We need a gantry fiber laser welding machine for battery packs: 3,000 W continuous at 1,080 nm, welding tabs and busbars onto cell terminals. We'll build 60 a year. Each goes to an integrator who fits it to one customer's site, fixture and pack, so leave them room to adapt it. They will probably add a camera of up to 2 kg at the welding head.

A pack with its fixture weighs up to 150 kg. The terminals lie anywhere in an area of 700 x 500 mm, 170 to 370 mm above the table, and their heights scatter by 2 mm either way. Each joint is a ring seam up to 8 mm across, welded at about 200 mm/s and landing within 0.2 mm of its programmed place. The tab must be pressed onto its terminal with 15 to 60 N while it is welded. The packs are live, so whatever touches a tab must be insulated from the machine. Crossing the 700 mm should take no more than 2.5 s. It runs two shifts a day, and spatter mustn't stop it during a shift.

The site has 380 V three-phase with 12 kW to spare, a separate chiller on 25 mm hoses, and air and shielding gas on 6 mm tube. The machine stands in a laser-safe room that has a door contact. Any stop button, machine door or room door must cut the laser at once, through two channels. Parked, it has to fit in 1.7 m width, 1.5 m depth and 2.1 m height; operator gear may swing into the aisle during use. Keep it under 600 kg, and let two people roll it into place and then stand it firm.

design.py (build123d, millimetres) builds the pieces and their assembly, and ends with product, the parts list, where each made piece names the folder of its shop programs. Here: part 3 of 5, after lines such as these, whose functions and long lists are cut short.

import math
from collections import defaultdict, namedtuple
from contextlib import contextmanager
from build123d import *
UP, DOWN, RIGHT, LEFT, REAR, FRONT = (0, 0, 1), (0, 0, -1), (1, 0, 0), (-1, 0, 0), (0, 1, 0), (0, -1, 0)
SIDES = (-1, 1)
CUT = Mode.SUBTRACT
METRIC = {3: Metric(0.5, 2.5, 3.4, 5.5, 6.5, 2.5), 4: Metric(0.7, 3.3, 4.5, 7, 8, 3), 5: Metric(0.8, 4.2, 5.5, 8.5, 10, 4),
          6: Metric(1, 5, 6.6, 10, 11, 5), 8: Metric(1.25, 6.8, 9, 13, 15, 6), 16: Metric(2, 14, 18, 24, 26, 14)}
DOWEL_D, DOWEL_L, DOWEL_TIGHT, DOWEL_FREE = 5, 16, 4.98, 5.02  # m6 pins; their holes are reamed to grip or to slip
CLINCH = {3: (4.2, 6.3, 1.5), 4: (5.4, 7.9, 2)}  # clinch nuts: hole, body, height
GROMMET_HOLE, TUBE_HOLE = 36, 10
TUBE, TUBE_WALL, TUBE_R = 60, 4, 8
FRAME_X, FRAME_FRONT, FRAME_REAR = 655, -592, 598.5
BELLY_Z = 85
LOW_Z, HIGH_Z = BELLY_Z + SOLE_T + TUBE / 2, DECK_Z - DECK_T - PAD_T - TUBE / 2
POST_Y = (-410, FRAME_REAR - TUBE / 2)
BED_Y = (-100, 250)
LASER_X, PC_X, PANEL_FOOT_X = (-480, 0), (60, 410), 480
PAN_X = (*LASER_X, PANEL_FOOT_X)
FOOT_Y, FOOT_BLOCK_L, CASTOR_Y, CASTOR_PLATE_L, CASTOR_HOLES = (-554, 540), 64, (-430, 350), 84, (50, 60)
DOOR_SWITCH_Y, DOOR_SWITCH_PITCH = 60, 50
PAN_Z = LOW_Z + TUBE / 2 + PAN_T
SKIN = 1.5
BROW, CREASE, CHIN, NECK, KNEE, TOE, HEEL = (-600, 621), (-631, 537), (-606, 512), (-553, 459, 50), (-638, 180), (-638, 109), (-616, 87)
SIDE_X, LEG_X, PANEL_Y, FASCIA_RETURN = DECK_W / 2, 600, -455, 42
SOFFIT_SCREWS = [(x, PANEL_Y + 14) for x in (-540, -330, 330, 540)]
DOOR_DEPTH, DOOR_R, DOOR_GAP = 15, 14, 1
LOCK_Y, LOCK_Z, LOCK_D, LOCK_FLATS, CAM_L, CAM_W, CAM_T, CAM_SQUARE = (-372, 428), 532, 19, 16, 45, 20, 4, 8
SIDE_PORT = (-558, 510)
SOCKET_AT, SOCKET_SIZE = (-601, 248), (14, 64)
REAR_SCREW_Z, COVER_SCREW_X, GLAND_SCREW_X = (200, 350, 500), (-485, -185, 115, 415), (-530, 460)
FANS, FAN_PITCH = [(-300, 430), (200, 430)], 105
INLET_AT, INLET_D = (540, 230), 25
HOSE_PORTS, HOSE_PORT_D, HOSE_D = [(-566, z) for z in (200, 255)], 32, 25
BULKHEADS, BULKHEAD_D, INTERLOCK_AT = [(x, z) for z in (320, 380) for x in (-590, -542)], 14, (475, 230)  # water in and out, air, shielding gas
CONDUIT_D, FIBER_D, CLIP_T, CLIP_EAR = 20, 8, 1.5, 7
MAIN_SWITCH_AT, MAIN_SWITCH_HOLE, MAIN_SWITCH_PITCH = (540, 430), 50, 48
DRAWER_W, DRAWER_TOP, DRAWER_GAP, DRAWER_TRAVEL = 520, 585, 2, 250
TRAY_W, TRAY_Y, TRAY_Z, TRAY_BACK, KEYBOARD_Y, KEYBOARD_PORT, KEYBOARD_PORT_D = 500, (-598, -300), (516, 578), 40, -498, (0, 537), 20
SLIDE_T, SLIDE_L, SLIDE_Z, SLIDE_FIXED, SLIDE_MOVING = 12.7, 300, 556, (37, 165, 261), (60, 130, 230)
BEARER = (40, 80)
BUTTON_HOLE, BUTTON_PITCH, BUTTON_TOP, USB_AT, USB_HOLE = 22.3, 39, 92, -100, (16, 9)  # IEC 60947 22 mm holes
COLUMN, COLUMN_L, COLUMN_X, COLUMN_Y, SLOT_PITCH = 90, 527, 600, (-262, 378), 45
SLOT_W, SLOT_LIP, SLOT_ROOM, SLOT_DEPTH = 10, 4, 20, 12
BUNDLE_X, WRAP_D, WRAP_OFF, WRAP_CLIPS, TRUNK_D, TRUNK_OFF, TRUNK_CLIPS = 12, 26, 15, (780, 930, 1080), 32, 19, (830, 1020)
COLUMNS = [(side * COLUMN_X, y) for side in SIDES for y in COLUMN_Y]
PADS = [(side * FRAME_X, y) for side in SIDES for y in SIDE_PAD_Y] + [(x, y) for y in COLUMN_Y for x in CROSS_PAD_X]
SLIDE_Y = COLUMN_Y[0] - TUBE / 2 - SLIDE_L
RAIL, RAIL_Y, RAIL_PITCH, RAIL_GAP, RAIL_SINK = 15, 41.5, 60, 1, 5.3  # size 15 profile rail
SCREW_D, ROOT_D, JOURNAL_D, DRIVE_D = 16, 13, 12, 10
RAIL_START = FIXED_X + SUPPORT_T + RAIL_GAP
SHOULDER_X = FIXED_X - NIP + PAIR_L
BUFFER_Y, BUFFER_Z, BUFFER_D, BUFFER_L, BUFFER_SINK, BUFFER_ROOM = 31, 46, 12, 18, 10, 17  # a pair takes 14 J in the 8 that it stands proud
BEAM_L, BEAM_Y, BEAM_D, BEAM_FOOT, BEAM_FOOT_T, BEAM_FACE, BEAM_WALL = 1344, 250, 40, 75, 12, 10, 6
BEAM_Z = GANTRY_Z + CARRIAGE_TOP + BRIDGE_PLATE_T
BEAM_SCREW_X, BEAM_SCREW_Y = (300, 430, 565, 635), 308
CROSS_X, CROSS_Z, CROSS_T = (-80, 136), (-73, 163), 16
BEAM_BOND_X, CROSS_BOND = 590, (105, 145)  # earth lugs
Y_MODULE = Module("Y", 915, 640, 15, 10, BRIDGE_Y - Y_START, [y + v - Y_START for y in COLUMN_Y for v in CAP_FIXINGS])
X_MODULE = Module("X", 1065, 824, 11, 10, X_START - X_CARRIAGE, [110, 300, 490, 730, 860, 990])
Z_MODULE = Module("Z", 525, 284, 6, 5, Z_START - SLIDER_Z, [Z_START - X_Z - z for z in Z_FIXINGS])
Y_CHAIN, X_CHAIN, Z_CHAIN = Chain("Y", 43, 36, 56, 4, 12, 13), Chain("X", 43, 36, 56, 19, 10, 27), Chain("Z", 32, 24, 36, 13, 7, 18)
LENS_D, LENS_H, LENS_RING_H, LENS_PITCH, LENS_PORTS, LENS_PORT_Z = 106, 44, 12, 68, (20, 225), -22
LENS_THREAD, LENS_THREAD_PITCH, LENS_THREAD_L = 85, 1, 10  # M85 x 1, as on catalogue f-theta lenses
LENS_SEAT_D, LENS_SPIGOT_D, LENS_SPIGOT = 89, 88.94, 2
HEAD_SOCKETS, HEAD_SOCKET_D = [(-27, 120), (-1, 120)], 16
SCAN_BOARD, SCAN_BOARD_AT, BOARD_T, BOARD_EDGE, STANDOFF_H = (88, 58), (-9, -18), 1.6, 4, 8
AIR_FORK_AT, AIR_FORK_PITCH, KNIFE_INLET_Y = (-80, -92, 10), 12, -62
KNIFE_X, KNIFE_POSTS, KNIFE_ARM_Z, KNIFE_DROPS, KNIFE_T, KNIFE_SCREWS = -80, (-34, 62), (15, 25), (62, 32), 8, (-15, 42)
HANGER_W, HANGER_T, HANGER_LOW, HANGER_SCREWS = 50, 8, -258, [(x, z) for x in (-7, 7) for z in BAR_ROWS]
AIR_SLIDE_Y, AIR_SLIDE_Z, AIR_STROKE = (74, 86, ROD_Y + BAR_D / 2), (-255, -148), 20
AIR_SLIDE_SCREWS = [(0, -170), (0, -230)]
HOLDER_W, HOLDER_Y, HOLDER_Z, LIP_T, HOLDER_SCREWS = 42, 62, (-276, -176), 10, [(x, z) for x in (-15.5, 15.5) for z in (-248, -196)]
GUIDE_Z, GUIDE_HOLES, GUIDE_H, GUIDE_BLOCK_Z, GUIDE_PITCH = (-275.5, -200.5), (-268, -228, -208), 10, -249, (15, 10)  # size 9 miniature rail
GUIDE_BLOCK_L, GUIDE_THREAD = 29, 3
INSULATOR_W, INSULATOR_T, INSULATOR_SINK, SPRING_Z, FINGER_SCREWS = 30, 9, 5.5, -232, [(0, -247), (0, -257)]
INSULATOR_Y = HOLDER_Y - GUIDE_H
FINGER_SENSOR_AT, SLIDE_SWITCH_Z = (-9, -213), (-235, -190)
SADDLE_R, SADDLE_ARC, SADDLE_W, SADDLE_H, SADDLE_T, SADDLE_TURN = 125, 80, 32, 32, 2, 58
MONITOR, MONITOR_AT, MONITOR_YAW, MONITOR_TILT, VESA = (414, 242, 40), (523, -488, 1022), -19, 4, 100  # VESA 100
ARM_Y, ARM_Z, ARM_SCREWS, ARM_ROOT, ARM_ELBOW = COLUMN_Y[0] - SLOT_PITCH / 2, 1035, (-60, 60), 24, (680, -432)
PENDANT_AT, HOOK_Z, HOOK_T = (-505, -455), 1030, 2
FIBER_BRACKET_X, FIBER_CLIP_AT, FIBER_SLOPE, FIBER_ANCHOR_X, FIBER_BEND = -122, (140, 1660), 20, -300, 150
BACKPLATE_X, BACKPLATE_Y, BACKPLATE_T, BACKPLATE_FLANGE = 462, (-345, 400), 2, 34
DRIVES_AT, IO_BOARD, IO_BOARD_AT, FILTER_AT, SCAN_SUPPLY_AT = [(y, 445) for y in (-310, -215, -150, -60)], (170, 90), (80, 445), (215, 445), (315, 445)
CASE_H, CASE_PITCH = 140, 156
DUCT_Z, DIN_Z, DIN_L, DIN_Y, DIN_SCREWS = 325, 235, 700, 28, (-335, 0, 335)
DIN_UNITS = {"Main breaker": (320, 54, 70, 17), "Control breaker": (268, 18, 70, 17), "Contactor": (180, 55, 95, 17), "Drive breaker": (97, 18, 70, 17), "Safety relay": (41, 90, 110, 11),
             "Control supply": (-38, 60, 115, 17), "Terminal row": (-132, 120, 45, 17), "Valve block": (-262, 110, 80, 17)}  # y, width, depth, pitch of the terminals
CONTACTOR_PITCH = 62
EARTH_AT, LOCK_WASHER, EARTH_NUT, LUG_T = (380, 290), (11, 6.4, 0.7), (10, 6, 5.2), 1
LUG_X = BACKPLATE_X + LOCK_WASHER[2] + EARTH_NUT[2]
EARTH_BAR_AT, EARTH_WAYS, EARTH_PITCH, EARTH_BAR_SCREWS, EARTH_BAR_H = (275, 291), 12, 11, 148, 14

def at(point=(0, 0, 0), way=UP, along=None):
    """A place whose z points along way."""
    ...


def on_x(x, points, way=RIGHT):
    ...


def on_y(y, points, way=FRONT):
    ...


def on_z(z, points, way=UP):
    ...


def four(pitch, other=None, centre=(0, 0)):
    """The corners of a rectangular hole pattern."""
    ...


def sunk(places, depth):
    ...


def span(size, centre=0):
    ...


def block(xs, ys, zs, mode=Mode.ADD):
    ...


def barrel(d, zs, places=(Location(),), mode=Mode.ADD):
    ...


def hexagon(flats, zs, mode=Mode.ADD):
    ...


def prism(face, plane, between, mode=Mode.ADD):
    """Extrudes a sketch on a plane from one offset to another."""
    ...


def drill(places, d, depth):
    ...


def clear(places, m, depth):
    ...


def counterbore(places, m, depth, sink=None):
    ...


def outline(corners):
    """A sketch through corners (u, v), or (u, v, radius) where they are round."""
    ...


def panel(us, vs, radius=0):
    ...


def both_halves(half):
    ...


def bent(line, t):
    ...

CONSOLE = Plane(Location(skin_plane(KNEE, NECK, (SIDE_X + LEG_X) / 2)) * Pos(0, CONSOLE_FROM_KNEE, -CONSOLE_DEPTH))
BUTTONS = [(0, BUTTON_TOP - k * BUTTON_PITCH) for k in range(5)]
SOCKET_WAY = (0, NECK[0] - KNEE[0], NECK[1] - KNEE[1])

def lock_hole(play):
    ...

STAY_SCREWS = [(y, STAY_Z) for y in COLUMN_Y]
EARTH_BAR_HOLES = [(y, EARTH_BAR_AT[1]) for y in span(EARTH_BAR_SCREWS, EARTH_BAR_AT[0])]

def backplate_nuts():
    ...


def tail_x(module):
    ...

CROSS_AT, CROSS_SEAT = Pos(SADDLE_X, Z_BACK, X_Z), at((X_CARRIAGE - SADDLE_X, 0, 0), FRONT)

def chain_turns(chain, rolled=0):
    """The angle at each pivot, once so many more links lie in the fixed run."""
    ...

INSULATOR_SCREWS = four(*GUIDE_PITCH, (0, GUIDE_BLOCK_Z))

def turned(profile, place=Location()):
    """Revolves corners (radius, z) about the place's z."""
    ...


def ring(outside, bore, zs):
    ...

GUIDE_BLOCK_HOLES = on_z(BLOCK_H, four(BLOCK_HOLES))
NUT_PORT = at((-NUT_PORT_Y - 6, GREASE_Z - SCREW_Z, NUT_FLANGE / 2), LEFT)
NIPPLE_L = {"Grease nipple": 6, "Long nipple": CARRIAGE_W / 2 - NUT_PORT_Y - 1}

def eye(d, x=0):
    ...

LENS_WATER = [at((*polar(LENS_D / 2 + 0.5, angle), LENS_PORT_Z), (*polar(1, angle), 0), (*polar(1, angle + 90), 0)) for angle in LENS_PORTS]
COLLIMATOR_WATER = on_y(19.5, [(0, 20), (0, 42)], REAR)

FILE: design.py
def make_air_knife():
    middle = sum(KNIFE_POSTS) / 2
    with BuildPart() as knife:
        prism(outline([(-10, 0), (10, 0), (14, 3), (14, 5), (10, KNIFE_T), (-10, KNIFE_T)]), Plane.XZ, (-KNIFE_POSTS[1] - 16, 16 - KNIFE_POSTS[0]))
        barrel(KNIFE_T, (-12, 0), on_y(KNIFE_INLET_Y, [(0, KNIFE_T / 2)]))
        drill(on_y(KNIFE_INLET_Y, [(0, KNIFE_T / 2)]), 6, 14)
        block((0, 14), span(80, middle), span(0.6, KNIFE_T / 2), CUT)
        clear(on_z(KNIFE_T, [(0, y) for y in KNIFE_POSTS]), 4, KNIFE_T)
    return knife.part


def make_air_fork():
    mouths = [at((0, 0, 18)), *on_z(-18, [(0, y) for y in span(AIR_FORK_PITCH)], DOWN)]
    with BuildPart() as fork:
        barrel(11, (-16, 0), mouths)
        prism(panel(span(12), span(AIR_FORK_PITCH + 12), 6), Plane.XY, span(8))
        drill(mouths, 6, 14)
    return fork.part


AIR_PORTS = [(100, -160), (100, -205)]
AIR_BODY_HOLES, AIR_TABLE_HOLES = on_y(AIR_SLIDE_Y[2], AIR_SLIDE_SCREWS, REAR), on_y(AIR_SLIDE_Y[0], HOLDER_SCREWS)


def make_air_slide():
    with BuildPart() as body:
        prism(panel(span(HANGER_W), AIR_SLIDE_Y[1:], 2), Plane.XY, AIR_SLIDE_Z)
        drill(on_z(AIR_SLIDE_Z[0], [(x, 98) for x in span(24)], DOWN), 6.1, 70)
        drill(AIR_BODY_HOLES, 5, 10)
        for port in on_x(HANGER_W / 2, AIR_PORTS):  # speed valves
            turned([(0, 0), (5, 0), (5, 14), (2, 14), (2, 19), (3.5, 19), (3.5, 24), (0, 24)], port)
            barrel(9, (0, 16), [port * Pos(0, 0, 8) * Rot(0, -90, 0)])
    return body.part


def make_slide_switches():
    with BuildPart() as switches:
        for z in SLIDE_SWITCH_Z:
            block((HANGER_W / 2, HANGER_W / 2 + 3), span(4, AIR_SLIDE_Y[2] - 5), span(20, z))
    return switches.part


def make_finger_sensor():
    """It lies against the rail, and sees the block 2 before the spring's travel ends."""
    with BuildPart() as sensor:
        prism(panel(span(8.6), (-12, 8), 1), Plane.XY, (0, 6))
        counterbore([at((0, 0, 6))], 3, 6, 3)
    return sensor.part


def make_air_table():
    low = AIR_SLIDE_Z[0] - AIR_STROKE
    with BuildPart() as table:
        block(span(HANGER_W - 2), (AIR_SLIDE_Y[0], AIR_SLIDE_Y[1] - 0.1), (low, AIR_SLIDE_Z[1] - AIR_STROKE))
        block(span(HANGER_W - 2), (AIR_SLIDE_Y[0], AIR_SLIDE_Y[2] - 2), (low - 7, low))
        barrel(6, (0, 65), on_z(low, [(x, 98) for x in span(24)]))
        drill(AIR_TABLE_HOLES, 4, 10)
    return table.part


def make_finger_rail():
    with BuildPart() as rail:
        block(span(9), (HOLDER_Y - 6.5, HOLDER_Y), GUIDE_Z)
        counterbore(on_y(HOLDER_Y - 6.5, [(0, z) for z in GUIDE_HOLES]), 3, 6.5, 3.5)
    return rail.part


def make_finger_block():
    with BuildPart() as runner:
        block(span(20), (INSULATOR_Y, HOLDER_Y - 2), span(GUIDE_BLOCK_L, GUIDE_BLOCK_Z))
        block(span(9.1), (HOLDER_Y - 6.55, HOLDER_Y), GUIDE_Z, CUT)
        drill(on_y(INSULATOR_Y, INSULATOR_SCREWS), 3, GUIDE_THREAD)
    return runner.part


# ---------------------------------------------------------------- bought: cabinet fittings
def make_foot():
    with BuildPart() as foot:
        turned([(0, 9), (36, 9), (36, 18, 2), (14, 38), (8, 40), (8, 135), (0, 135)])
        hexagon(22, (44, 54))
    return foot.part


def make_foot_pad():
    with BuildPart() as pad:
        turned([(0, 0), (36, 0, 2), (36, 9), (0, 9)])
    return pad.part


CASTOR_AXLE = (0, 22, -50)


def make_castor():
    with BuildPart() as castor:
        prism(panel(span(CASTOR_HOLES[0] + 18), span(CASTOR_HOLES[1] + 18), 6), Plane.XY, (-4, 0))
        clear(on_z(0, four(*CASTOR_HOLES)), 6, 4)
        barrel(52, (-16, -4))
        for x in span(37):
            prism(outline([(-17, -15), (17, -15), (36, -58, 7), (12, -60, 8)]), Plane.YZ, span(3, x))
        barrel(10, span(46), [at(CASTOR_AXLE, RIGHT)])
    return castor.part


def make_castor_wheel():
    with BuildPart() as wheel:
        turned([(5, -16.5), (12, -16.5), (14, -12), (22, -12), (24, -16), (32, -16, 4), (32, 16, 4), (24, 16), (22, 12), (14, 12), (12, 16.5), (5, 16.5)], at(CASTOR_AXLE, RIGHT))
    return wheel.part


def make_slide_channel():
    with BuildPart() as channel:
        block((0, SLIDE_L), span(35), (0, SLIDE_T - 2))
        block((0, SLIDE_L - 2), span(24.2), (1.2, SLIDE_T), CUT)
        clear(on_z(1.2, [(x, 0) for x in SLIDE_FIXED]), 4, 1.2)
    return channel.part


RUNNER_HOLES = on_z(SLIDE_T, [(x, 0) for x in SLIDE_MOVING])


def make_slide_runner():
    with BuildPart() as runner:
        block((0, SLIDE_L - 2), span(24), (4.5, SLIDE_T))
        drill(on_z(SLIDE_T, [(x, 0) for x in SLIDE_FIXED]), 11, SLIDE_T)
        drill(RUNNER_HOLES, 4, SLIDE_T)
    return runner.part


def make_keyboard():
    with BuildPart() as keyboard:
        prism(panel(span(440), span(135), 6), Plane.XY, (0, 14))
        for row in range(5):
            for xs in ((-210, 75), (85, 135), (145, 210)):
                block(xs, span(17, 22 * row - 44), (14, 21))
    return keyboard.part


LOCK_GRIP = DOOR_DEPTH + SKIN


def make_lock_barrel():
    with BuildPart() as lock:
        turned([(0, 0), (13, 0), (13, 2), (10, 5), (0, 5)])
        prism(lock_hole(0), Plane.XY, (0.2 - LOCK_GRIP, 0))
        Hole(6.55)
    return lock.part


def make_lock_plug():
    with BuildPart() as plug:
        barrel(13, (-LOCK_GRIP, 5))
        prism(panel(span(CAM_SQUARE), span(CAM_SQUARE), 0.8), Plane.XY, (0.2 - LOCK_GRIP - CAM_T, -LOCK_GRIP))
        block(span(2), span(9), (-4, 5), CUT)
        drill([at((0, 0, -LOCK_GRIP - CAM_T), DOWN)], 4, 10)
    return plug.part


def make_grommet(t, bore, hole=GROMMET_HOLE):
    r = hole / 2
    with BuildPart() as grommet:
        turned([(bore / 2, 2.5, 1), (r + 3.5, 2.5, 1.5), (r + 3.5, 0), (r, 0), (r, -t), (r + 0.8, -t), (r - 0.5, -t - 3), (bore / 2, -t - 3)])
    return grommet.part


def panel_socket(size, flange_, depth):
    """A socket that clips into a rectangular hole of the skin."""
    prism(panel(span(flange_[0]), span(flange_[1]), 3), Plane.XY, (0, 3))
    prism(panel(span(size[0] - 0.2), span(size[1] - 0.2), 1), Plane.XY, (-depth, 0))
    prism(outline(both_halves([(size[0] / 2 + 0.4, -SKIN), (size[0] / 2 - 0.2, -SKIN - 4)])), Plane.XZ, span(4))


def make_usb_socket():
    with BuildPart() as socket:
        panel_socket(USB_HOLE, (32, 14), 22)
        block(span(12.5), span(5), (-7, 3), CUT)  # USB A
    return socket.part


def make_pedal_socket():
    with BuildPart() as socket:
        panel_socket(SOCKET_SIZE[::-1], (76, 19), 24)
        drill(on_z(3, [(x, 0) for x in (-20, 0, 20)]), 9, 12)
    return socket.part


def make_switch_body():
    with BuildPart() as body:
        turned([(0, -45), (11, -45), (11, 0), (14.5, 0), (14.5, 8, 1.5), (0, 8)])
        drill(on_z(-45, [(x, 0) for x in span(10)], DOWN), 5, 6)  # terminals
    return body.part


def make_switch_cap(kind):
    with BuildPart() as cap:
        if kind == "mushroom":
            turned([(0, 8), (9, 8), (9, 16), (17, 18), (17, 27, 3), (0, 30)])
        else:
            turned([(0, 8), (11, 8), (11, 12, 1.5), (0, 12)])
        if kind == "lever":
            prism(Rot(0, 0, 35) * panel(span(6), span(20), 2), Plane.XY, (12, 22))
        if kind == "key":
            block(span(10), span(2), (9, 12), CUT)
    return cap.part


def make_gland(d, bore):
    with BuildPart() as gland:
        hexagon(d + 5, (0, 5))
        turned([(0, -10), (d / 2, -10), (d / 2, 5), (d / 2 + 1, 5), (d / 2 + 1, 24, 3), (0, 24)])
        Hole(bore / 2)
    return gland.part


FAN_HOLES = on_z(0, four(FAN_PITCH))


def make_fan():
    with BuildPart() as fan:
        prism(panel(span(120), span(120), 6) - eye(114), Plane.XY, (-25, 0))
        barrel(42, (-23, 0))
        for turn in range(0, 360, 72):
            prism(Rot(0, 0, turn) * outline([(18, -6), (58, -16), (58, 16), (18, 6)]), Plane.XY, (-14, -12))
        drill(FAN_HOLES, 4, 25)
    return fan.part


def make_door_switch():
    with BuildPart() as switch:
        block((-10, 42), span(DOOR_SWITCH_PITCH + 14), (0, 5))
        block((14, 42), span(36), (5, 62))
        clear(on_z(5, [(0, y) for y in span(DOOR_SWITCH_PITCH)]), 4, 5)
    return switch.part


def make_door_pad():
    """Squeezed by a third, it keeps the lock's cam drawn against the wall."""
    with BuildPart() as pad:
        prism(panel(span(30), span(20)), Plane.XY, (0, DOOR_DEPTH - SKIN + 0.3))
    return pad.part

def make_door_magnet():
    with BuildPart() as magnet:
        prism(panel(span(36), span(24), 2), Plane.XY, (0, 12))
    return magnet.part


# ---------------------------------------------------------------- bought: electrics
def chassis(feet, ys, height):
    with BuildPart() as unit:
        prism(panel((feet[0] + 20, feet[1] - 20), (6, height), 4), Plane.XZ, (-ys[1], -ys[0]))
        block(feet, (ys[0] - 3, ys[0]), (6, height))
        for y in BED_Y:
            block((feet[0] - 12, feet[1] + 12), span(40, y), (0, 6))
        clear(on_z(6, [(x, y) for x in feet for y in BED_Y]), 5, 6)
        for k in range(6):
            block((feet[0] + 50, feet[1] - 50), (ys[0] - 3, ys[0]), span(5, 35 + 14 * k), CUT)
    return unit.part


LASER_Y, LASER_H, PC_Y, PC_H = (-330, 400), 150, (-150, 290), 175
COIL_AT, COIL_R, LASER_WATER_X = (-240, -100), 200, -410
STUD_COLLAR, TAB_H, MAIN_SWITCH_L = 3, 11, 60


def make_laser_source():
    x, y = COIL_AT
    with BuildPart() as laser:
        add(chassis(LASER_X, LASER_Y, LASER_H))
        block(span(24, x - COIL_R + 25), (y, y + 60), (LASER_H, LASER_H + 14))  # the fiber's outlet
    return laser.part


def make_computer():
    return chassis(PC_X, PC_Y, PC_H)


def make_case(width, depth, sockets):
    with BuildPart() as case:
        block(span(width), span(CASE_PITCH + 12), (0, 3))
        prism(panel(span(width), span(CASE_H), 2), Plane.XY, (3, depth))
        clear(on_z(3, [(0, y) for y in span(CASE_PITCH)]), 4, 3)
        for y in sockets:
            block(span(width - 18), span(20, y), (depth - 6, depth), CUT)
    return case.part


def make_earth_lug():
    with BuildPart() as lug:
        prism(eye(12) + panel(span(6), (-22, 0)) - eye(6.4), Plane.XY, (0, LUG_T))
        sleeve = [at((0, -12, 3.3), FRONT)]
        barrel(6.4, (0, 10), sleeve)
        barrel(4.5, (0, 10), sleeve, CUT)
    return lug.part


def earth_way(k):
    return EARTH_PITCH * (k - (EARTH_WAYS - 1) / 2)


def make_earth_bar():
    with BuildPart() as bar:
        block(span(EARTH_BAR_SCREWS + 12), span(12), (0, 3))
        block(span(EARTH_WAYS * EARTH_PITCH), span(12), (3, EARTH_BAR_H))
        drill(on_z(EARTH_BAR_H, [(earth_way(k), 0) for k in range(EARTH_WAYS)]), 5.5, 8)
        clear(on_z(3, [(x, 0) for x in span(EARTH_BAR_SCREWS)]), 4, 3)
    return bar.part


def make_weld_stud():
    with BuildPart() as stud:
        turned([(0, 0), (6.5, 0), (6.5, STUD_COLLAR), (3, STUD_COLLAR), (3, 12), (0, 12)])
    return stud.part


def make_earth_tab():
    with BuildPart() as tab:  # for a 6.3 push-on terminal
        prism(bent([(-8, 0), (0.4, 0), (0.4, TAB_H)], 0.8), Plane.XZ, span(6.3))
    return tab.part


def make_main_switch():
    with BuildPart() as switch:
        prism(panel(span(64), span(64), 4), Plane.XY, (0, 4))
        barrel(MAIN_SWITCH_HOLE - 2, (-MAIN_SWITCH_L, 0))
        clear(on_z(4, four(MAIN_SWITCH_PITCH)), 4, 4)
        drill(on_z(-MAIN_SWITCH_L, [(12 * k, y) for k in (-1, 0, 1) for y in span(24)], DOWN), 7, 8)
    return switch.part


def make_main_switch_knob():
    with BuildPart() as knob:
        barrel(44, (4, 16))
        prism(panel(span(11), span(44), 4), Plane.XY, (16, 32))
    return knob.part


def make_din_rail():
    with BuildPart() as rail:  # EN 60715, 35 x 7.5
        prism(outline(both_halves([(13.5, 0), (13.5, 6.5), (17.5, 6.5), (17.5, 7.5), (12.5, 7.5), (12.5, 1)])), Plane.YZ, span(DIN_L))
        clear(on_z(1, [(x, 0) for x in DIN_SCREWS]), 4, 1)
    return rail.part


def make_wire_duct():
    with BuildPart() as duct:
        prism(outline(both_halves([(20, 0), (20, 40), (18, 40), (18, 2)])), Plane.YZ, span(DIN_L))
        clear(on_z(2, [(x, 0) for x in DIN_SCREWS]), 4, 2)
    return duct.part


def make_din_unit(name):
    _, width, depth, pitch = DIN_UNITS[name]
    with BuildPart() as unit:
        half = [(17.5, 7.5), (17.5, 6.5), (17, 6.5), (17.8, 3), (42, 3), (42, 0.7 * depth), (23, 0.7 * depth), (23, depth)]
        prism(outline(both_halves(half)), Plane.YZ, span(width))
        poles = width // pitch
        drill(on_z(0.7 * depth, [(pitch * (k - (poles - 1) / 2), y) for k in range(poles) for y in span(66)]), 7, 8)
    return unit.part


# ---------------------------------------------------------------- bought: monitor and pendant
SCREEN = Pos(MONITOR_AT) * Rot(0, 0, MONITOR_YAW) * Rot(90 + MONITOR_TILT, 0, 0)
VESA_HOLES = on_z(-MONITOR[2], four(VESA), DOWN)
ARM_FACE = COLUMN_X + COLUMN / 2
ARM_PIVOTS = [(ARM_FACE + ARM_ROOT, ARM_Y), ARM_ELBOW, tuple((SCREEN * Pos(0, 0, -MONITOR[2] - 28)).position)[:2]]


def make_monitor():
    w, h, t = MONITOR
    with BuildPart() as monitor:
        prism(panel(span(w), span(h), 4), Plane.XY, (-14, 0))
        loft([Plane.XY.offset(-14) * panel(span(w - 16), span(h - 16), 8), Plane.XY.offset(-t) * panel(span(w - 170), span(h - 70), 8)])
        block(span(w - 22), (15 - h / 2, h / 2 - 11), (-3, 0), CUT)
        drill(VESA_HOLES, 4, 10)
        prism(outline(both_halves([(45, -h / 2), (28, -h / 2 - 11, 5)])), Plane.XY, (-14, -4))
    return monitor.part


def make_screen():
    w, h, _ = MONITOR
    with BuildPart() as screen:
        block(span(w - 22), (15 - h / 2, h / 2 - 11), (-3, -2))
    return screen.part


def arm_link(a, b, zs):
    place = at((*a, ARM_Z), UP, (b[0] - a[0], b[1] - a[1], 0))
    prism(panel((0, math.dist(a, b)), span(20)) + eye(30) + eye(30, math.dist(a, b)), Plane(place), zs)


def make_arm_bracket():
    with BuildPart() as bracket:
        prism(panel(span(34, ARM_Y), span(150, ARM_Z), 16), Plane.YZ, (ARM_FACE, ARM_FACE + 5))
        block((ARM_FACE + 5, ARM_FACE + ARM_ROOT), span(22, ARM_Y), span(29.6, ARM_Z))
        barrel(30, span(29.6), on_z(ARM_Z, ARM_PIVOTS[:1]))
        barrel(10, span(84), on_z(ARM_Z, ARM_PIVOTS[:1]))
        clear(on_x(ARM_FACE + 5, [(ARM_Y, ARM_Z + z) for z in ARM_SCREWS]), 6, 5)
    return bracket.part


def make_arm_fork():
    with BuildPart() as fork:
        for zs in ((-36, -15), (15, 36)):
            arm_link(*ARM_PIVOTS[:2], zs)
        barrel(10, span(84), on_z(ARM_Z, ARM_PIVOTS[1:2]))
        barrel(10.1, span(84), on_z(ARM_Z, ARM_PIVOTS[:1]), CUT)
    return fork.part


def make_arm_head():
    with BuildPart() as head:
        arm_link(*ARM_PIVOTS[1:], span(29.6))
        barrel(10.1, span(84), on_z(ARM_Z, ARM_PIVOTS[1:2]), CUT)
        prism(panel(span(VESA + 16), span(VESA + 16), 8), Plane(SCREEN), (-MONITOR[2] - 3, -MONITOR[2]))
        prism(panel(span(24), (-4, 24)), Plane(SCREEN), (-MONITOR[2] - 26, -MONITOR[2] - 3))
        clear([SCREEN * hole for hole in sunk(VESA_HOLES, -3)], 4, 3)
    return head.part


def make_pendant():
    with BuildPart() as pendant:
        prism(panel(span(72), span(160), 10), Plane.XY, (0, 30))
        chamfer(pendant.edges().group_by(Axis.Z)[-1], 3)
        barrel(15, (30, 42), on_z(0, [(x, 26) for x in span(36)]))
        barrel(13, (0, 22), [at((0, -80, 14), FRONT)])
    return pendant.part


def make_pendant_wheel():
    with BuildPart() as wheel:
        turned([(0, 0), (29, 0), (29, 5), (22, 8), (22, 17, 2), (0, 17)], Pos(0, -28, 30))
        barrel(8, (17, 27), [Pos(12, -28, 30)])
    return wheel.part


def make_pendant_stop():
    with BuildPart() as button:
        turned([(0, 0), (7, 0), (7, 8), (12, 9), (12, 18, 3), (0, 18)], Pos(0, 58, 30))
    return button.part


def make_pendant_button():
    with BuildPart() as button:
        turned([(0, 0), (7, 0), (7, 4, 1.5), (0, 4)], at((-36, 39, 17), LEFT))
    return button.part


def make_pendant_hook():
    with BuildPart() as hook:
        prism(bent([(10, 0), (-28, 0), (-28, 28), (-14, 28)], -HOOK_T), Plane.YZ, span(20))
        clear([Pos(0, 0, HOOK_T)], 6, HOOK_T)
    return hook.part


def clip_eye(d):
    """Where a P-clip holds its cable, which runs along y."""
    return Pos(CLIP_EAR + d / 2, 0, CLIP_T + d / 2)


def make_p_clip(d):
    x, _, z = clip_eye(d).position
    with BuildPart() as clip:
        prism(Pos(x, z) * eye(d + 2 * CLIP_T - 0.2) + panel((-6, x), (0, CLIP_T)) - Pos(x, z) * eye(d + 0.2), Plane.XZ, span(12))
        clear([Pos(0, 0, CLIP_T)], 4, CLIP_T)
    return clip.part


def make_bundle_clip(d, off):
    """Its foot snaps into a column's slot, and its strap closes round a bundle that lies off the face."""
    x = SLOT_PITCH / 2 - BUNDLE_X
    neck = SLOT_W / 2 - 0.1
    with BuildPart() as clip:
        prism(Pos(x, 0) * outline(both_halves([(12, 2), (12, 0), (neck, 0), (neck, -SLOT_LIP), (neck + 0.7, -SLOT_LIP), (neck - 1, -SLOT_LIP - 4)])), Plane.XZ, span(8))
        block(span(SLOT_W - 3, x), span(8), (-SLOT_DEPTH, 0), CUT)
        prism(Pos(0, off) * eye(d + 2.6), Plane.XZ, span(5))
        block((-3, 3), span(5), (0, off - d / 2))
        prism(Pos(0, off) * eye(d), Plane.XZ, span(8), CUT)
    return clip.part


def make_cable_tie():
    with BuildPart() as tie:
        prism(panel(span(SADDLE_W + 2 * SADDLE_T + 2.4), (-1.3, SADDLE_H + 1.2), 1.2) - panel(span(SADDLE_W + 2 * SADDLE_T), (-0.1, SADDLE_H)), Plane.YZ, span(5))
    return tie.part


# ---------------------------------------------------------------- list of pieces
PIECES = {}
WHITE, GREY, DARK, RED, SILVER, BLACK, ORANGE = "#eef0f5 paint", "#b4b9c2 paint", "#63656c aluminium", "#a11a28 aluminium", "#dadbe0 aluminium", "#1d1d22 plastic", "#f58a1e plastic"


def made(material, finish, *names):
    for name in names:
        PIECES[name] = {"folder": name.lower().replace(" ", "_"), "material": material, "finish": finish}


def bought(title, material, *parts):
    """parts: (piece, finish, grams, its threads ...)."""
    for name, finish, grams, *threads in parts:
        PIECES[name] = {"bought": title, "material": material, "finish": finish, "grams": grams, **({"threads": sum(threads, [])} if threads else {})}


def thread(male, d, zs, places=(Location(),), pitch=None):
    return [{"male": male, "d": d, "pitch": pitch or METRIC[d].pitch, "from": tuple((p * Pos(0, 0, zs[0])).position), "to": tuple((p * Pos(0, 0, zs[1])).position)} for p in places]


made("mild steel S235", WHITE, "Bottom rail", "Top rail", "Cross rail", "Post", "Drawer bearer", "Deck pad", "Column pad", "Foot block", "Castor plate")
made("steel DC01", WHITE, "Fascia", "Soffit", "Right leg", "Left leg", "Leg cheek", "Right wall", "Left wall", "Rear panel", "Water plate", "Mains plate",
     "Y chain tray", "Z chain tray", "Saddle floor", "Saddle cheek", "Fiber bracket")
made("steel DC01", GREY, "Right door", "Left door", "Door hook", "Front panel", "Drawer front", "Drawer tray")
made("steel DC01", "#1d1d22 paint", "Y chain bracket")
made("steel DC01", "zinc steel", "Lock cam", "X chain shelf", "Z chain bracket")
made("structural steel S355", WHITE, "Mast", "Mast flange")
made("galvanised steel DX51D", "zinc steel", "Floor pan", "Backplate", "Backplate stay")
made("stainless steel 304", "stainless steel", "Button plate")
made("mild steel S235", "chrome", "Deck")
made("steel C45", "chrome", "Rod")
made("steel C45", "blackened steel", "Bearing spacer")
made("phenolic laminate", ORANGE, "Work plate")
made("phenolic laminate", "#c8501a plastic", "Side fence", "Rear fence")
made("phenolic laminate", "#77797f plastic", "Finger insulator")
made("aluminium 6063-T6", SILVER, "Column", "Y base", "X base", "Z base", "Y cover", "X cover", "Z cover", "Bridge beam")
made("aluminium 6061-T6", SILVER, "Foot plate", "Cap plate", "Carriage", "Fixed block", "Tail block", "Bearing cap", "Bridge plate", "Cross plate", "Head plate", "Head mount",
     "Knife arm", "Rod plate", "Clamp bar", "Hanger plate", "Finger holder")
made("aluminium 6061-T6", RED, "Motor plate", "End plate")
made("aluminium 6061-T6", DARK, "Scan block", "Fold block", "Socket wall", "Face plate", "Head lid")
made("aluminium 6061-T6", "#141416 aluminium", "Lens ring")
made("aluminium 5052-H32", RED, "Head cover")
made("aluminium 5052-H32", "#26272b aluminium", "Rating plate")
made("copper", "copper", "Finger")
made("FR4", "green", "Scan board", "Interface board")

MODULES, CHAINS = (Y_MODULE, X_MODULE, Z_MODULE), (Y_CHAIN, X_CHAIN, Z_CHAIN)
for module in MODULES:
    bought(f"profile rail 15, {tail_x(module) - RAIL_GAP - RAIL_START:.0f} long", "bearing steel", (f"{module.name} rail", "ground steel", round(1.45 * (tail_x(module) - RAIL_START))))
    bought(f"ball screw and nut 16 x {module.lead}, thread {tail_x(module) - SHOULDER_X:.0f} long", "bearing steel",
           (f"{module.name} ball screw", "bright steel", round(1.4 * tail_x(module)), thread(True, JOURNAL_D, (-36, -22), pitch=1)), (f"{module.name} ball nut", "grey steel", 240, thread(False, 4, (0, -6), [NUT_PORT])))
for chain in CHAINS:
    bought(f"drag chain {chain.height} x {chain.width}, pitch {chain.pitch}, {len(chain_turns(chain))} links, with end brackets", "PA6", (f"{chain.name} chain link", BLACK, chain.width - 22),
           (f"{chain.name} chain pivots", "#f2dc2a plastic", 1), (f"{chain.name} chain anchor", BLACK, 25), (f"{chain.name} chain shoe", "blackened steel", 35))
bought("profile rail guide block 15, standard, 11.4 kN, greased from the top", "bearing steel", ("Guide block", "ground steel", 180, thread(False, 4, (0, -5), GUIDE_BLOCK_HOLES)))
bought("angular contact ball bearing pair 7001 DF, 12 x 28 x 16, sealed", "bearing steel", ("Fixed bearing outer", "ground steel", 28), ("Fixed bearing inner", "ground steel", 14))
PIECES["Tail bearing outer"] = PIECES["Tail bearing inner"] = {"bought": "BEARING 6000"}
bought("bearing lock nut M12 x 1, with a brass-tipped locking screw", "steel", ("Lock nut", "blackened steel", 12, thread(False, JOURNAL_D, (0, 8), pitch=1)))
bought("external circlip DIN471 10", "spring steel", ("Circlip", "blackened steel", 0.4))
PIECES["Circlip"]["flexible"] = True
bought("disc coupling 32 x 33 with clamp hubs, bores 14 and 10, 6 N m", "aluminium", ("Coupling", "aluminium", 60))
bought("AC servo motor 400 W 200 V, 1.27 N m, 3000 rpm, 23 bit encoder", "steel", ("Servo motor", "#1d1d22 paint", 1120), ("Servo shaft", "ground steel", 80))
bought("AC servo motor 400 W 200 V, 1.27 N m, 3000 rpm, 23 bit encoder, 24 V brake", "steel", ("Brake servo motor", "#1d1d22 paint", 1590), ("Brake servo shaft", "ground steel", 80))
bought(f"polyurethane stop {BUFFER_D} x {BUFFER_L}, 90 Shore A, with M4 stud", "polyurethane", ("Long buffer", "#c9a227 plastic", 4, thread(True, 4, (0, -8))))
for name, length in NIPPLE_L.items():
    bought(f"flush funnel grease nipple M4, {length:g} long", "steel", (name, "zinc steel", round(0.09 * length, 1), thread(True, 4, (6 - length, -length))))
bought("inductive proximity sensor 24 V, flat 12 x 7 x 32, range 4, with slots and plug", "PBT", ("Proximity sensor", BLACK, 15))
bought("pluggable terminal block pair, 5-pole, keyed, wire to wire", "PA6", ("Sensor plug", "#5fb66a plastic", 14))

bought("galvanometer scan motor 15 V, 0.02 N m/A, with position sensor and X mirror for a 14 mm beam", "steel", ("X galvo", "blackened steel", 210), ("X mirror", "chrome", 20))
bought("galvanometer scan motor 15 V, 0.02 N m/A, with position sensor and long Y mirror for a 14 mm beam", "steel", ("Y galvo", "blackened steel", 210), ("Y mirror", "chrome", 22))
bought("scanner amplifier +15 V and -15 V, 1.5 A, 2.5 A peak, with position and current loops and a ready output, sold tuned to its galvo", "aluminium", ("Galvo amplifier", "aluminium", 70))
bought("f-theta lens 254 mm, 1080 nm, M85 x 1, fused silica, water-cooled, with cover glass", "aluminium",
       ("Field lens", "#141416 paint", 420, thread(True, LENS_THREAD, (-LENS_RING_H, LENS_THREAD_L - LENS_RING_H), pitch=LENS_THREAD_PITCH), thread(False, 6, (0, -6), LENS_WATER)), ("Lens glass", "clear", 290))
PIECES["Lens ring"]["threads"] = thread(False, LENS_THREAD, (-LENS_RING_H, LENS_SPIGOT), pitch=LENS_THREAD_PITCH)
bought("45 degree mirror 1080 nm in a flanged holder", "aluminium", ("Fold mirror", "aluminium", 80))
bought("collimator 100 mm, water-cooled, with QBH socket and plug", "aluminium", ("Collimator mount", RED, 45), ("Collimator", "#a9abb2 aluminium", 330, thread(False, 6, (0, -6), COLLIMATOR_WATER)),
       ("Fiber plug", "chrome", 190), ("Fiber boot", BLACK, 20))
bought("push-in fitting M6 for 6 mm tube", "brass", ("Tube fitting", "nickel", 7, thread(True, 6, (0, -5))))
bought("push-in swivel elbow M6 for 6 mm tube", "brass", ("Tube elbow", "nickel", 10, thread(True, 6, (0, -5))))
bought("barb fitting M3 for 4 mm tube", "brass", ("Gas barb", "brass", 0.7, thread(True, 3, (0, -3.5))))
bought("flat air knife nozzle, slot 80, for 6 mm tube", "aluminium", ("Air knife", DARK, 55))
bought("push-in Y fitting for 6 mm tube", "PBT", ("Air fork", "#e6e8ec plastic", 7))
bought("pneumatic cylinder with slide table, twin bore 12, stroke 20, with speed valves and two end sensors", "aluminium", ("Air slide", SILVER, 330, thread(False, 5, (0, -10), AIR_BODY_HOLES)),
       ("Air table", SILVER, 170, thread(False, 4, (0, -10), AIR_TABLE_HOLES)), ("Slide sensors", BLACK, 1))
bought("inductive proximity sensor 24 V, flat 9 x 6 x 20, range 3", "PBT", ("Finger sensor", BLACK, 5))
bought("profile rail and carriage miniature 9, 75 long", "bearing steel", ("Finger rail", "ground steel", 27), ("Finger block", "ground steel", 16, thread(False, 3, (0, -GUIDE_THREAD), on_y(INSULATOR_Y, INSULATOR_SCREWS))))
bought("shoulder screw 5 x 56, M4", "steel", ("Shoulder screw", "blackened steel", 9, thread(True, 4, (0, -7))))
made("spring steel", "blackened steel", "Finger spring")
made("steel DC01", "zinc steel", "Limit flag")
SPRING_D, SPRING_WIRE, SPRING_L, SPRING_FREE, SPRING_COILS = 9, 1.2, HOLDER_Z[1] - LIP_T - SPRING_Z, 52, 13


def make_finger_spring():
    """Presses the finger on the work with 20 to 48 N."""
    return ring(SPRING_D, SPRING_D - 2 * SPRING_WIRE, (0, SPRING_L))  # the coil's envelope


STANDOFFS = {"Board standoff": (3, STANDOFF_H, 6), "Long post": (4, KNIFE_DROPS[0], 8), "Short post": (4, KNIFE_DROPS[1], 15)}
for name, (m, length, stud) in STANDOFFS.items():
    bought(f"hexagon standoff M{m} x {length}, with a stud of {stud}", "steel", (name, "nickel", round(0.07 * m * length), thread(True, m, (0, -stud)), thread(False, m, (length, length - 2.25 * m))))
PIECES["Dowel"], PIECES["Foot nut"] = {"bought": f"ISO2338 {DOWEL_D}x{DOWEL_L}"}, {"bought": "ISO4035 M16"}
PIECES.update({f"Clinch nut M{m}": {"bought": f"CLINCH M{m}"} for m in CLINCH})
PIECES["Washer"] = {"bought": "ISO7089 M6"}
bought("T-slot nut for profile, slot 10, M6, slide-in", "steel", ("Slot nut", "zinc steel", 14, thread(False, 6, (0, -7))))
bought("levelling foot M16 x 95, steel base 72, rubber pad, 800 kg", "steel", ("Foot", "chrome", 480, thread(True, 16, (55, 135))), ("Foot pad", "#f47a20 rubber", 40))
bought("low machine castor 64 x 32, nylon, 300 kg", "steel", ("Castor", "#1d1d22 paint", 420), ("Castor wheel", BLACK, 100))
bought("ball-bearing drawer slide 35 x 300, 250 travel, 25 kg, with hold-in detent", "steel", ("Slide channel", "zinc steel", 190), ("Slide runner", "zinc steel", 110, thread(False, 4, (0, -8), RUNNER_HOLES)))
bought("large washer ISO 7093 M4", "steel", ("Cam washer", "zinc steel", 0.8))
bought("USB keyboard", "ABS", ("Keyboard", BLACK, 480))
bought("cam lock 19 x 16, without cam", "zinc", ("Lock barrel", "chrome", 20, thread(True, LOCK_D, (0, -16), pitch=1)), ("Lock plug", "nickel", 16, thread(False, 4, (0.2 - LOCK_GRIP - CAM_T, 10 - LOCK_GRIP - CAM_T))))
PANEL_NUTS = {"Lock barrel nut": (22, LOCK_D, 3), "Switch nut": (27, 22, 5), "Gland nut": (30, INLET_D, 5), "Bulkhead nut": (17, BULKHEAD_D, 4),
              "Hose port nut": (38, HOSE_PORT_D, 6), "Interlock nut": (21, HEAD_SOCKET_D, 5)}
for name, (flats, d, height) in PANEL_NUTS.items():
    pitch = 1 if d in (LOCK_D, BULKHEAD_D) else 1.5
    bought(f"panel nut M{d} x {pitch}", "brass", (name, "nickel", height, thread(False, d, (0, height), pitch=pitch)))
bought("cable gland M25 x 1.5", "PA6", ("Mains gland", BLACK, 22, thread(True, INLET_D, (0, -10), pitch=1.5)))
bought("cable gland M16 x 1.5 for 5 to 10 mm", "PA6", ("Head gland", BLACK, 10, thread(True, HEAD_SOCKET_D, (0, -10), pitch=1.5)))
bought("cable gland M16 x 1.5 for 4 to 8 mm", "PA6", ("Interlock gland", BLACK, 10, thread(True, HEAD_SOCKET_D, (0, -10), pitch=1.5)))
bought("push-in bulkhead fitting M14 x 1 for 6 mm tube", "brass", ("Bulkhead", "nickel", 25, thread(True, BULKHEAD_D, (0, -10), pitch=1)))
bought("bulkhead fitting M32 x 1.5 for hose 19 x 25", "stainless steel", ("Hose port", "stainless steel", 120, thread(True, HOSE_PORT_D, (0, -10), pitch=1.5)))
bought("rubber grommet 20 for 1.5 mm sheet", "rubber", ("Drawer grommet", "black rubber", 2))
bought("self-adhesive EPDM foam pad 30 x 20, 20 thick", "foam", ("Door pad", "black rubber", 1.5))
bought("rubber grommet 36 for 10 mm plate", "rubber", ("Deck grommet", "black rubber", 6))
bought("rubber grommet 36 for 10 mm plate, bore 20", "rubber", ("Conduit grommet", "black rubber", 12))
bought("nylon snap bushing 36 for 10 mm plate, with a smooth rounded bore", "PA6", ("Fiber bushing", BLACK, 5))
bought("rubber-lined P-clip 8", "stainless steel", ("Fiber clip", "stainless steel", 4))
bought("rubber-lined P-clip 20", "stainless steel", ("Conduit clip", "stainless steel", 8))
bought("rubber grommet 36 for 1.5 mm sheet", "rubber", ("Side grommet", "black rubber", 7))
bought("rubber grommet 10 for 1.5 mm sheet", "rubber", ("Tube grommet", "black rubber", 0.8))
bought("snap-in USB A panel socket", "PA6", ("USB socket", "#c9c9c4 plastic", 8))
bought("snap-in socket strip for foot switches, 24 V", "PA6", ("Pedal socket", BLACK, 22))
SWITCHES = [("Power selector", "selector switch 22 mm, 1 NO", "lever", "#a3121c", "#d9a81c"), ("Start button", "push button 22 mm, 1 NO", "flat", "#14573c", "#14231c"),
            ("Key switch", "key switch 22 mm, 1 NO, key free only when off", "key", "#cfd0d4", "#d9a81c"), ("Emergency stop", "emergency stop button 22 mm, twist release, 2 NC", "mushroom", "#ee2a2a", "#d9a81c"),
            ("Stop button", "push button 22 mm, 2 NC", "flat", "#c4121f", None)]
for name, title, _, colour, legend in SWITCHES:
    bought(f"{title}, 24 V", "PA6", (name, "chrome", 40, thread(True, 22, (0, -14), pitch=1.5)), (f"{name} cap", f"{colour} plastic", 5))
    if legend:
        bought(f"{title}, 24 V", "PA6", (f"{name} legend", f"{legend} plastic", 1))
bought("axial fan 120 x 25, 24 V 4 W, with M4 inserts", "PBT", ("Fan", BLACK, 160, thread(False, 4, (0, -12), FAN_HOLES)))
bought("coded magnetic door safety switch 24 V, 2 NC", "PBT", ("Door switch", "#d9b81c plastic", 70))
bought("coded magnet for a door safety switch", "PBT", ("Door magnet", "#d9b81c plastic", 25))
bought("fiber laser source 3000 W, 1080 nm, 380 V, water-cooled, 19 inch", "steel", ("Laser source", "#2b2d33 paint", 55000))
bought("industrial PC 230 V with motion and scan cards", "steel", ("Computer", "#3a3c42 paint", 9000))
CASES = {"Servo drive": (42, 140, (-54, -27, 0, 27, 54)), "Mains filter": (55, 80, (-50, 50)), "Scan supply": (95, 45, (-50, 50))}
bought("AC servo drive 400 W, 230 V, 2.8 A, 8.5 A peak, with safe torque off", "PC", ("Servo drive", "#2b2d33 plastic", 900))
bought("mains filter 3 x 380 V + N, 36 A", "steel", ("Mains filter", "zinc steel", 900))
bought("enclosed power supply +15 V and -15 V, 5 A, 150 W", "aluminium", ("Scan supply", "aluminium", 650))
PIECES["Earth stud"], PIECES["Earth nut"] = {"bought": "ISO4762 M6x20"}, {"bought": "ISO4032 M6"}
bought("toothed lock washer 6.4 x 11", "spring steel", ("Lock washer", "zinc steel", 0.3))
bought("ring lug M6 for 6 mm2", "copper", ("Earth lug", "nickel", 2))
bought("earth bar, 12 screw terminals for 10 mm2", "brass", ("Earth bar", "brass", 170))
bought("earth weld stud M6 with collar", "steel", ("Weld stud", "copper", 5, thread(True, 6, (STUD_COLLAR, 12))))
bought("weld-on earth tab 6.3 x 0.8", "steel", ("Earth tab", "copper", 0.8))
bought("main switch 3-pole 380 V 40 A, front mounting, with shrouded terminals and padlock handle", "PA6", ("Main switch", "#d9b81c plastic", 190), ("Main switch knob", "#c4121f plastic", 25))
bought("circuit breaker 1-pole 230 V 16 A", "PA6", ("Drive breaker", "#e4e4e0 plastic", 115))
bought("circuit breaker 1-pole 230 V 6 A", "PA6", ("Control breaker", "#e4e4e0 plastic", 115))
bought("DIN rail 35 x 7.5, 700 long", "steel", ("DIN rail", "zinc steel", 240))
bought("wiring duct 40 x 40, 700 long", "PVC", ("Wire duct", "#8d9096 plastic", 220))
bought("circuit breaker 3-pole 380 V 32 A", "PA6", ("Main breaker", "#e4e4e0 plastic", 350))
bought("contactor 3-pole 380 V 32 A, coil 24 V, with a mirror contact", "PA6", ("Contactor", "#55585f plastic", 450))
bought("two-channel safety relay 24 V with monitored reset, feedback loop, and instant and delayed contacts", "PA6", ("Safety relay", "#d9b81c plastic", 520))
bought("DIN rail power supply 24 V 240 W, 10 A", "PC", ("Control supply", "#a9abb2 plastic", 700))
bought("row of terminal blocks, 6 mm2, with earth terminals", "PA6", ("Terminal row", "#8d9096 plastic", 180))
bought("valve block 24 V: regulators and pressure sensors for air and gas, a 3/2 dump valve, one 5/2 and two 2/2 solenoid valves", "PA6", ("Valve block", "#3f6fae plastic", 780))
bought("LCD monitor 18.5 inch, 230 V 20 W, VESA 100", "ABS", ("Monitor", "#222328 plastic", 1700, thread(False, 4, (0, -10), VESA_HOLES)), ("Screen", "#121318 plastic", 300))
bought("folding monitor arm with friction hinges, VESA 100", "aluminium", ("Arm bracket", SILVER, 150), ("Arm fork", SILVER, 380), ("Arm head", "#1d1d22 paint", 350))
bought("handwheel pendant 5 V with enabling button and stop button, 2 NC", "ABS", ("Pendant", BLACK, 280), ("Pendant wheel", "aluminium", 70), ("Pendant stop", "#ee2a2a plastic", 8),
       ("Pendant button", "#1f9d6b plastic", 2))
bought("hook for a handwheel pendant", "steel", ("Pendant hook", "#1d1d22 paint", 22))
bought("snap-in cable clip for slot 10, strap for 26 mm", "PA6", ("Wrap clip", BLACK, 2))
bought("snap-in cable clip for slot 10, strap for 32 mm", "PA6", ("Trunk clip", BLACK, 2))
bought("cable tie 4.8 x 200", "PA6", ("Cable tie", BLACK, 1))

# ---------------------------------------------------------------- places of the copies, in the order of assembly
PLACES, BODIES, JOINS, JOINTS, LOOPS, COUPLES, STOPS, ORDER = defaultdict(list), defaultdict(list, frame=[]), [], [], [], [], [], [[]]
STANDARDS = {"Cap": "ISO4762", "Button": "ISO7380", "Countersunk": "ISO10642"}  # above the deck, every screw goes in with medium thread-locker


def direction(place, way=UP):
    return tuple(round(v, 6) for v in (place * Pos(way)).position - place.position)


class Site:
    """A frame in which copies are placed, and the body that carries them."""

    def __init__(self, body="frame", frame=Location()):
        self.body, self.frame = body, frame

    def copy(self, piece, place=Location(), body=None):
        PLACES[piece].append(self.frame * place)
        name = f"{piece}-{len(PLACES[piece])}"
        BODIES[body or self.body].append(name)
        return name

    def step(self, names, way=UP, travel=60):
        """travel is a length along way, or a list of moves from the place outward."""
        coming = {"path": travel} if isinstance(travel, list) else {"from": direction(self.frame, way), "travel": travel}
        ORDER[-1].append({"put": names, **(coming if ORDER[-1] else {})})
        return names

    def put(self, piece, places=(Location(),), way=None, travel=60):
        """Copies come from way, or else along their own z; those that come the same way share a step."""
        batches, names = defaultdict(list), [self.copy(piece, place) for place in places]
        for name, place in zip(names, places):
            batches[way or direction(place)].append(name)
        for coming, batch in batches.items():
            self.step(batch, coming, travel)
        return names

    def unit(self, pieces, place=Location(), way=None, travel=60, bodies=None):
        return self.step([self.copy(piece, place, (bodies or {}).get(piece)) for piece in pieces], way or direction(place), travel)

    def screws(self, kind, m, length, places, travel=None):
        piece = f"{kind} screw M{m}x{length}"
        PIECES[piece] = {"bought": f"{STANDARDS[kind]} M{m}x{length}", **({} if kind == "Cap" else {"finish": "stainless steel"})}
        return self.put(piece, places, travel=travel or length + 12)

    @contextmanager
    def group(self, name, way=UP, travel=100):
        """What is built on the bench and then fitted as one."""
        ORDER.append([])
        yield
        steps = ORDER.pop()
        ORDER[-1].append({"group": name, "steps": steps})
        self.step(["@" + name], way, travel)

    def joint(self, name, kind, moves, place, limits=None, **words):
        JOINTS.append({"name": name, "type": kind, "on": self.body, "moves": moves, "at": tuple((self.frame * place).position), "axis": direction(self.frame * place),
                       **({"range": list(limits)} if limits else {}), **words})


def join(how, firsts, seconds):
    """Pairs them off; one copy alone is joined to all the others."""
    JOINS.extend([a, b, how] for a, b in zip(firsts, seconds * len(firsts) if len(seconds) == 1 else seconds))


floor = Site()
FRAME_BOND = at((FRAME_X, 430, LOW_Z + TUBE / 2), UP, FRONT)
BONDS = {"bridge": at((BEAM_BOND_X, BEAM_SCREW_Y, BEAM_Z + BEAM_FOOT_T), UP, REAR), "saddle": CROSS_AT * at((CROSS_BOND[0], CROSS_T, CROSS_BOND[1]), REAR, DOWN)}
TABS = {"front": at((560, PANEL_Y + SKIN, 300), REAR), "rear": at((380, FRAME_REAR, 320), FRONT), "mains": at((590, FRAME_REAR, 320), FRONT), "water": at((-590, FRAME_REAR, 460), FRONT),
        **{side: at((side * (SIDE_X + DOOR_DEPTH - SKIN), 440, 330), (-side, 0, 0)) for side in SIDES}}
CONDUIT_CLIPS = [at((x, COLUMN_Y[1] + TUBE / 2, HIGH_Z), REAR, UP) for x in COVER_SCREW_X]
FIBER_ANCHOR = at((FIBER_ANCHOR_X, COLUMN_Y[1], HIGH_Z - TUBE / 2), DOWN)
EARTH_LUGS = [at((LUG_X + k * LUG_T, *EARTH_AT), RIGHT) * Rot(0, 0, 90 * k) for k in (0, 1)]
HOOK = at((-ARM_FACE, ARM_Y, HOOK_Z), LEFT, FRONT)
SENSOR_PLUGS = {**{name: at((x - 16, COLUMN_Y[0] - 66, 1055), DOWN) for name, x in zip(("left y", "right y"), span(2 * COLUMN_X))},
                "x": at((568, 205, 1466), REAR), "z": at((-2, 128, 1640), RIGHT)}


def clinch(site, sheet, m, places):
    join("press", site.put(f"Clinch nut M{m}", places), sheet)


def dowel(site, piece, places):
    """Dowels pressed half into a face."""
    pins = site.put("Dowel", sunk(places, DOWEL_L / 2))
    join("press", pins, piece)
    return pins


def bond(site, place):
    """A toothed washer bites through the coat under an earth lug."""
    site.put("Lock washer", [place])
    site.put("Earth lug", sunk([place], -LOCK_WASHER[2]))
    return sunk([place], -LOCK_WASHER[2] - LUG_T)


def weld_cabinet():
    """MIG-welded tubes; the skins are stitched on, TIG-welded at the corners and ground flush."""
    rails = floor.put("Bottom rail", [Pos(side * FRAME_X, 0, LOW_Z) for side in SIDES])
    beds = floor.put("Cross rail", [Pos(0, y, LOW_Z) for y in POST_Y + BED_Y], travel=80)
    plates = [floor.put("Foot block", on_z(BELLY_Z, [(x, y) for y in FOOT_Y]), DOWN) + floor.put("Castor plate", on_z(BELLY_Z, [(x, y) for y in CASTOR_Y]), DOWN) for x in span(2 * FRAME_X)]
    join("weld", floor.put("Weld stud", [FRAME_BOND]), rails[1:])
    posts = floor.put("Post", [Pos(side * FRAME_X, y) for side in SIDES for y in POST_Y])
    tops = floor.put("Top rail", [Pos(side * FRAME_X, 0, HIGH_Z) for side in SIDES])
    spans = floor.put("Cross rail", [Pos(0, y, HIGH_Z) for y in (*COLUMN_Y, POST_Y[1])], travel=80)
    bearers = floor.put("Drawer bearer", [Pos(side * (TRAY_W / 2 + SLIDE_T + BEARER[0] / 2), SLIDE_Y, HIGH_Z + (TUBE - BEARER[1]) / 2) for side in SIDES], travel=100)
    pads = floor.put("Deck pad", on_z(HIGH_Z + TUBE / 2, PADS))
    seats = floor.put("Column pad", on_z(HIGH_Z + TUBE / 2, COLUMNS))
    for k in (0, 1):
        join("weld", beds + plates[k] + posts[2 * k:2 * k + 2], [rails[k]])
        join("weld", spans + posts[2 * k:2 * k + 2] + pads[4 * k:4 * k + 4] + seats[2 * k:2 * k + 2], [tops[k]])
        join("weld", pads[8 + 2 * k:10 + 2 * k] + seats[k::2], [spans[k]])
    join("weld", bearers, spans[:1])
    walls = floor.put("Left wall", way=LEFT) + floor.put("Right wall", way=RIGHT)
    legs = floor.put("Left leg", way=FRONT, travel=120) + floor.put("Right leg", way=FRONT, travel=120)
    join("weld", floor.put("Button plate", [Location(CONSOLE)], LEFT, 110), legs[1:])  # tacked with 309 filler, and masked when the cabinet is coated
    cheeks = [floor.put("Leg cheek", [Pos(side * (LEG_X + SKIN / 2), 0)], (-side, 0, 0))[0] for side in SIDES]
    with floor.group("soffit", FRONT, 230):
        soffit = floor.put("Soffit")
        clinch(floor, soffit, 4, on_z(CHIN[1], SOFFIT_SCREWS))
    fascia = floor.put("Fascia", way=FRONT)
    for k in (0, 1):
        join("weld", plates[k] + pads[4 * k:4 * k + 4] + [legs[k]] + fascia, [walls[k]])
        join("weld", [legs[k]] + soffit, [cheeks[k]])
    join("weld", soffit, fascia)

def dress_cabinet():
    feet = [(side * FRAME_X, y) for side in SIDES for y in FOOT_Y]
    for k, (x, y) in enumerate(feet):
        with floor.group(f"foot {k + 1}", DOWN):
            floor.unit(["Foot", "Foot pad"], Pos(x, y))
            floor.put("Foot nut", [Pos(x, y, BELLY_Z - 8)], travel=70)
        castor = Pos(x, CASTOR_Y[y > 0], BELLY_Z)
        floor.unit(["Castor", "Castor wheel"], castor, DOWN)
        floor.screws("Cap", 6, 16, [castor * p for p in on_z(-4, four(*CASTOR_HOLES), DOWN)])
    console = Site(frame=Location(CONSOLE))
    for (name, _, _, _, legend), (x, y) in zip(SWITCHES, BUTTONS):
        console.unit([name, f"{name} cap"] + [f"{name} legend"] * bool(legend), Pos(x, y, SKIN + bool(legend)))
    console.put("Switch nut", on_z(0, BUTTONS, DOWN), travel=[tuple(CONSOLE.z_dir * -56), (120, 0, 0)])
    join("snap", console.put("USB socket", [Pos(0, USB_AT, SKIN)]), ["Button plate-1"])
    join("snap", floor.put("Pedal socket", [at((-SIDE_X, *SOCKET_AT), LEFT, SOCKET_WAY)]), ["Left wall-1"])
    join("snap", floor.put("Side grommet", [at((side * SIDE_X, *SIDE_PORT), (side, 0, 0)) for side in SIDES]), ["Left wall-1", "Right wall-1"])
    with floor.group("front panel", FRONT, 260):
        front = floor.put("Front panel")
        join("weld", floor.put("Earth tab", [TABS["front"]]), front)
    floor.screws("Button", 4, 8, on_z(CHIN[1] - 2 * SKIN, SOFFIT_SCREWS, DOWN))
    floor.screws("Button", 4, 8, on_z(LOW_Z - TUBE / 2 - SKIN, [(x, POST_Y[0]) for x in PAN_X], DOWN))
    floor.put("Floor pan", [Pos(0, 0, PAN_Z)], REAR, 1080)
    slides = [at((side * (TRAY_W / 2 + SLIDE_T), SLIDE_Y, SLIDE_Z), (-side, 0, 0)) for side in SIDES]
    for slide in slides:
        floor.unit(["Slide channel", "Slide runner"], slide, bodies={"Slide runner": "drawer"})
        floor.screws("Button", 4, 6, [slide * Pos(x, 0, 1.2) for x in SLIDE_FIXED])
    drawer = Site("drawer")
    with drawer.group("drawer", FRONT, 360):
        tray = drawer.put("Drawer tray")
        join("weld", drawer.put("Drawer front", way=FRONT), tray)
        join("snap", drawer.put("Drawer grommet", on_y(TRAY_Y[1], [KEYBOARD_PORT], REAR)), tray)
    drawer.screws("Button", 4, 8, [slide * hole for slide in slides for hole in sunk(RUNNER_HOLES, -SKIN)])
    join("rests", drawer.put("Keyboard", [Pos(0, KEYBOARD_Y, TRAY_Z[0] + SKIN)], travel=130), tray)
    floor.joint("drawer", "slide", "drawer", at((0, SLIDE_Y, SLIDE_Z), FRONT), (0, DRAWER_TRAVEL))


def fit_electrics():
    with floor.group("backplate", REAR, 980):
        plate = floor.put("Backplate")
        for m, points in backplate_nuts().items():
            clinch(floor, plate, m, on_x(BACKPLATE_X - BACKPLATE_T, points, LEFT))
    floor.put("Backplate stay", [Pos(0, y) for y in COLUMN_Y], RIGHT, 280)
    floor.screws("Button", 4, 8, on_x(BACKPLATE_X + BACKPLATE_T, STAY_SCREWS))
    floor.screws("Button", 4, 10, on_z(PAN_Z + BACKPLATE_T, [(PANEL_FOOT_X, y) for y in BED_Y]) + on_z(HIGH_Z - TUBE / 2 - BACKPLATE_T, [(PANEL_FOOT_X, y) for y in COLUMN_Y], DOWN))
    for piece, feet in (("Laser source", LASER_X), ("Computer", PC_X)):
        floor.put(piece, [Pos(0, 0, PAN_Z)], REAR, 980)
        floor.screws("Cap", 4, 14, on_z(PAN_Z + 6, [(x, y) for x in feet for y in BED_Y]))
    floor.screws("Button", 4, 8, on_z(PAN_Z, [(x, y) for x in PAN_X for y in POST_Y]))
    for piece, z, t in (("DIN rail", DIN_Z, 1), ("Wire duct", DUCT_Z, 2)):
        floor.put(piece, on_x(BACKPLATE_X, [(DIN_Y, z)]), travel=280)
        floor.screws("Button", 4, 8, on_x(BACKPLATE_X + t, [(DIN_Y + y, z) for y in DIN_SCREWS]))
    floor.put("Earth stud", on_x(BACKPLATE_X - BACKPLATE_T, [EARTH_AT], LEFT), travel=[(-30, 0, 0), (0, 260, 0)])
    for lugs, x in (([], BACKPLATE_X), (EARTH_LUGS, LUG_X + 2 * LUG_T)):
        for lug in lugs:
            floor.put("Earth lug", [lug], travel=280)
        floor.put("Lock washer", on_x(x, [EARTH_AT]), travel=280)
        floor.put("Earth nut", on_x(x + LOCK_WASHER[2], [EARTH_AT]), travel=280)
    floor.put("Earth bar", on_x(BACKPLATE_X, [EARTH_BAR_AT]), travel=280)
    floor.screws("Button", 4, 8, on_x(BACKPLATE_X + 3, EARTH_BAR_HOLES))
    floor.put("Earth nut", bond(floor, FRAME_BOND * Pos(0, 0, STUD_COLLAR)))
    for piece, points in (("Servo drive", DRIVES_AT), ("Mains filter", [FILTER_AT]), ("Scan supply", [SCAN_SUPPLY_AT])):
        floor.put(piece, on_x(BACKPLATE_X, points), travel=280)
        floor.screws("Button", 4, 8, on_x(BACKPLATE_X + 3, [(y, ear) for y, z in points for ear in span(CASE_PITCH, z)]))
    for piece, (y, *_) in DIN_UNITS.items():
        join("snap", floor.put(piece, on_x(BACKPLATE_X, [(v, DIN_Z) for v in (span(CONTACTOR_PITCH, y) if piece == "Contactor" else [y])]), travel=280), ["DIN rail-1"])
    fit_board(floor, "Interface board", at((BACKPLATE_X, *IO_BOARD_AT), RIGHT), IO_BOARD)
    clip(floor, "Conduit clip", CONDUIT_CLIPS)
    clip(floor, "Fiber clip", [FIBER_ANCHOR])


def clip(site, piece, places):
    site.put(piece, places)
    site.screws("Button", 4, 8, sunk(places, -CLIP_T))
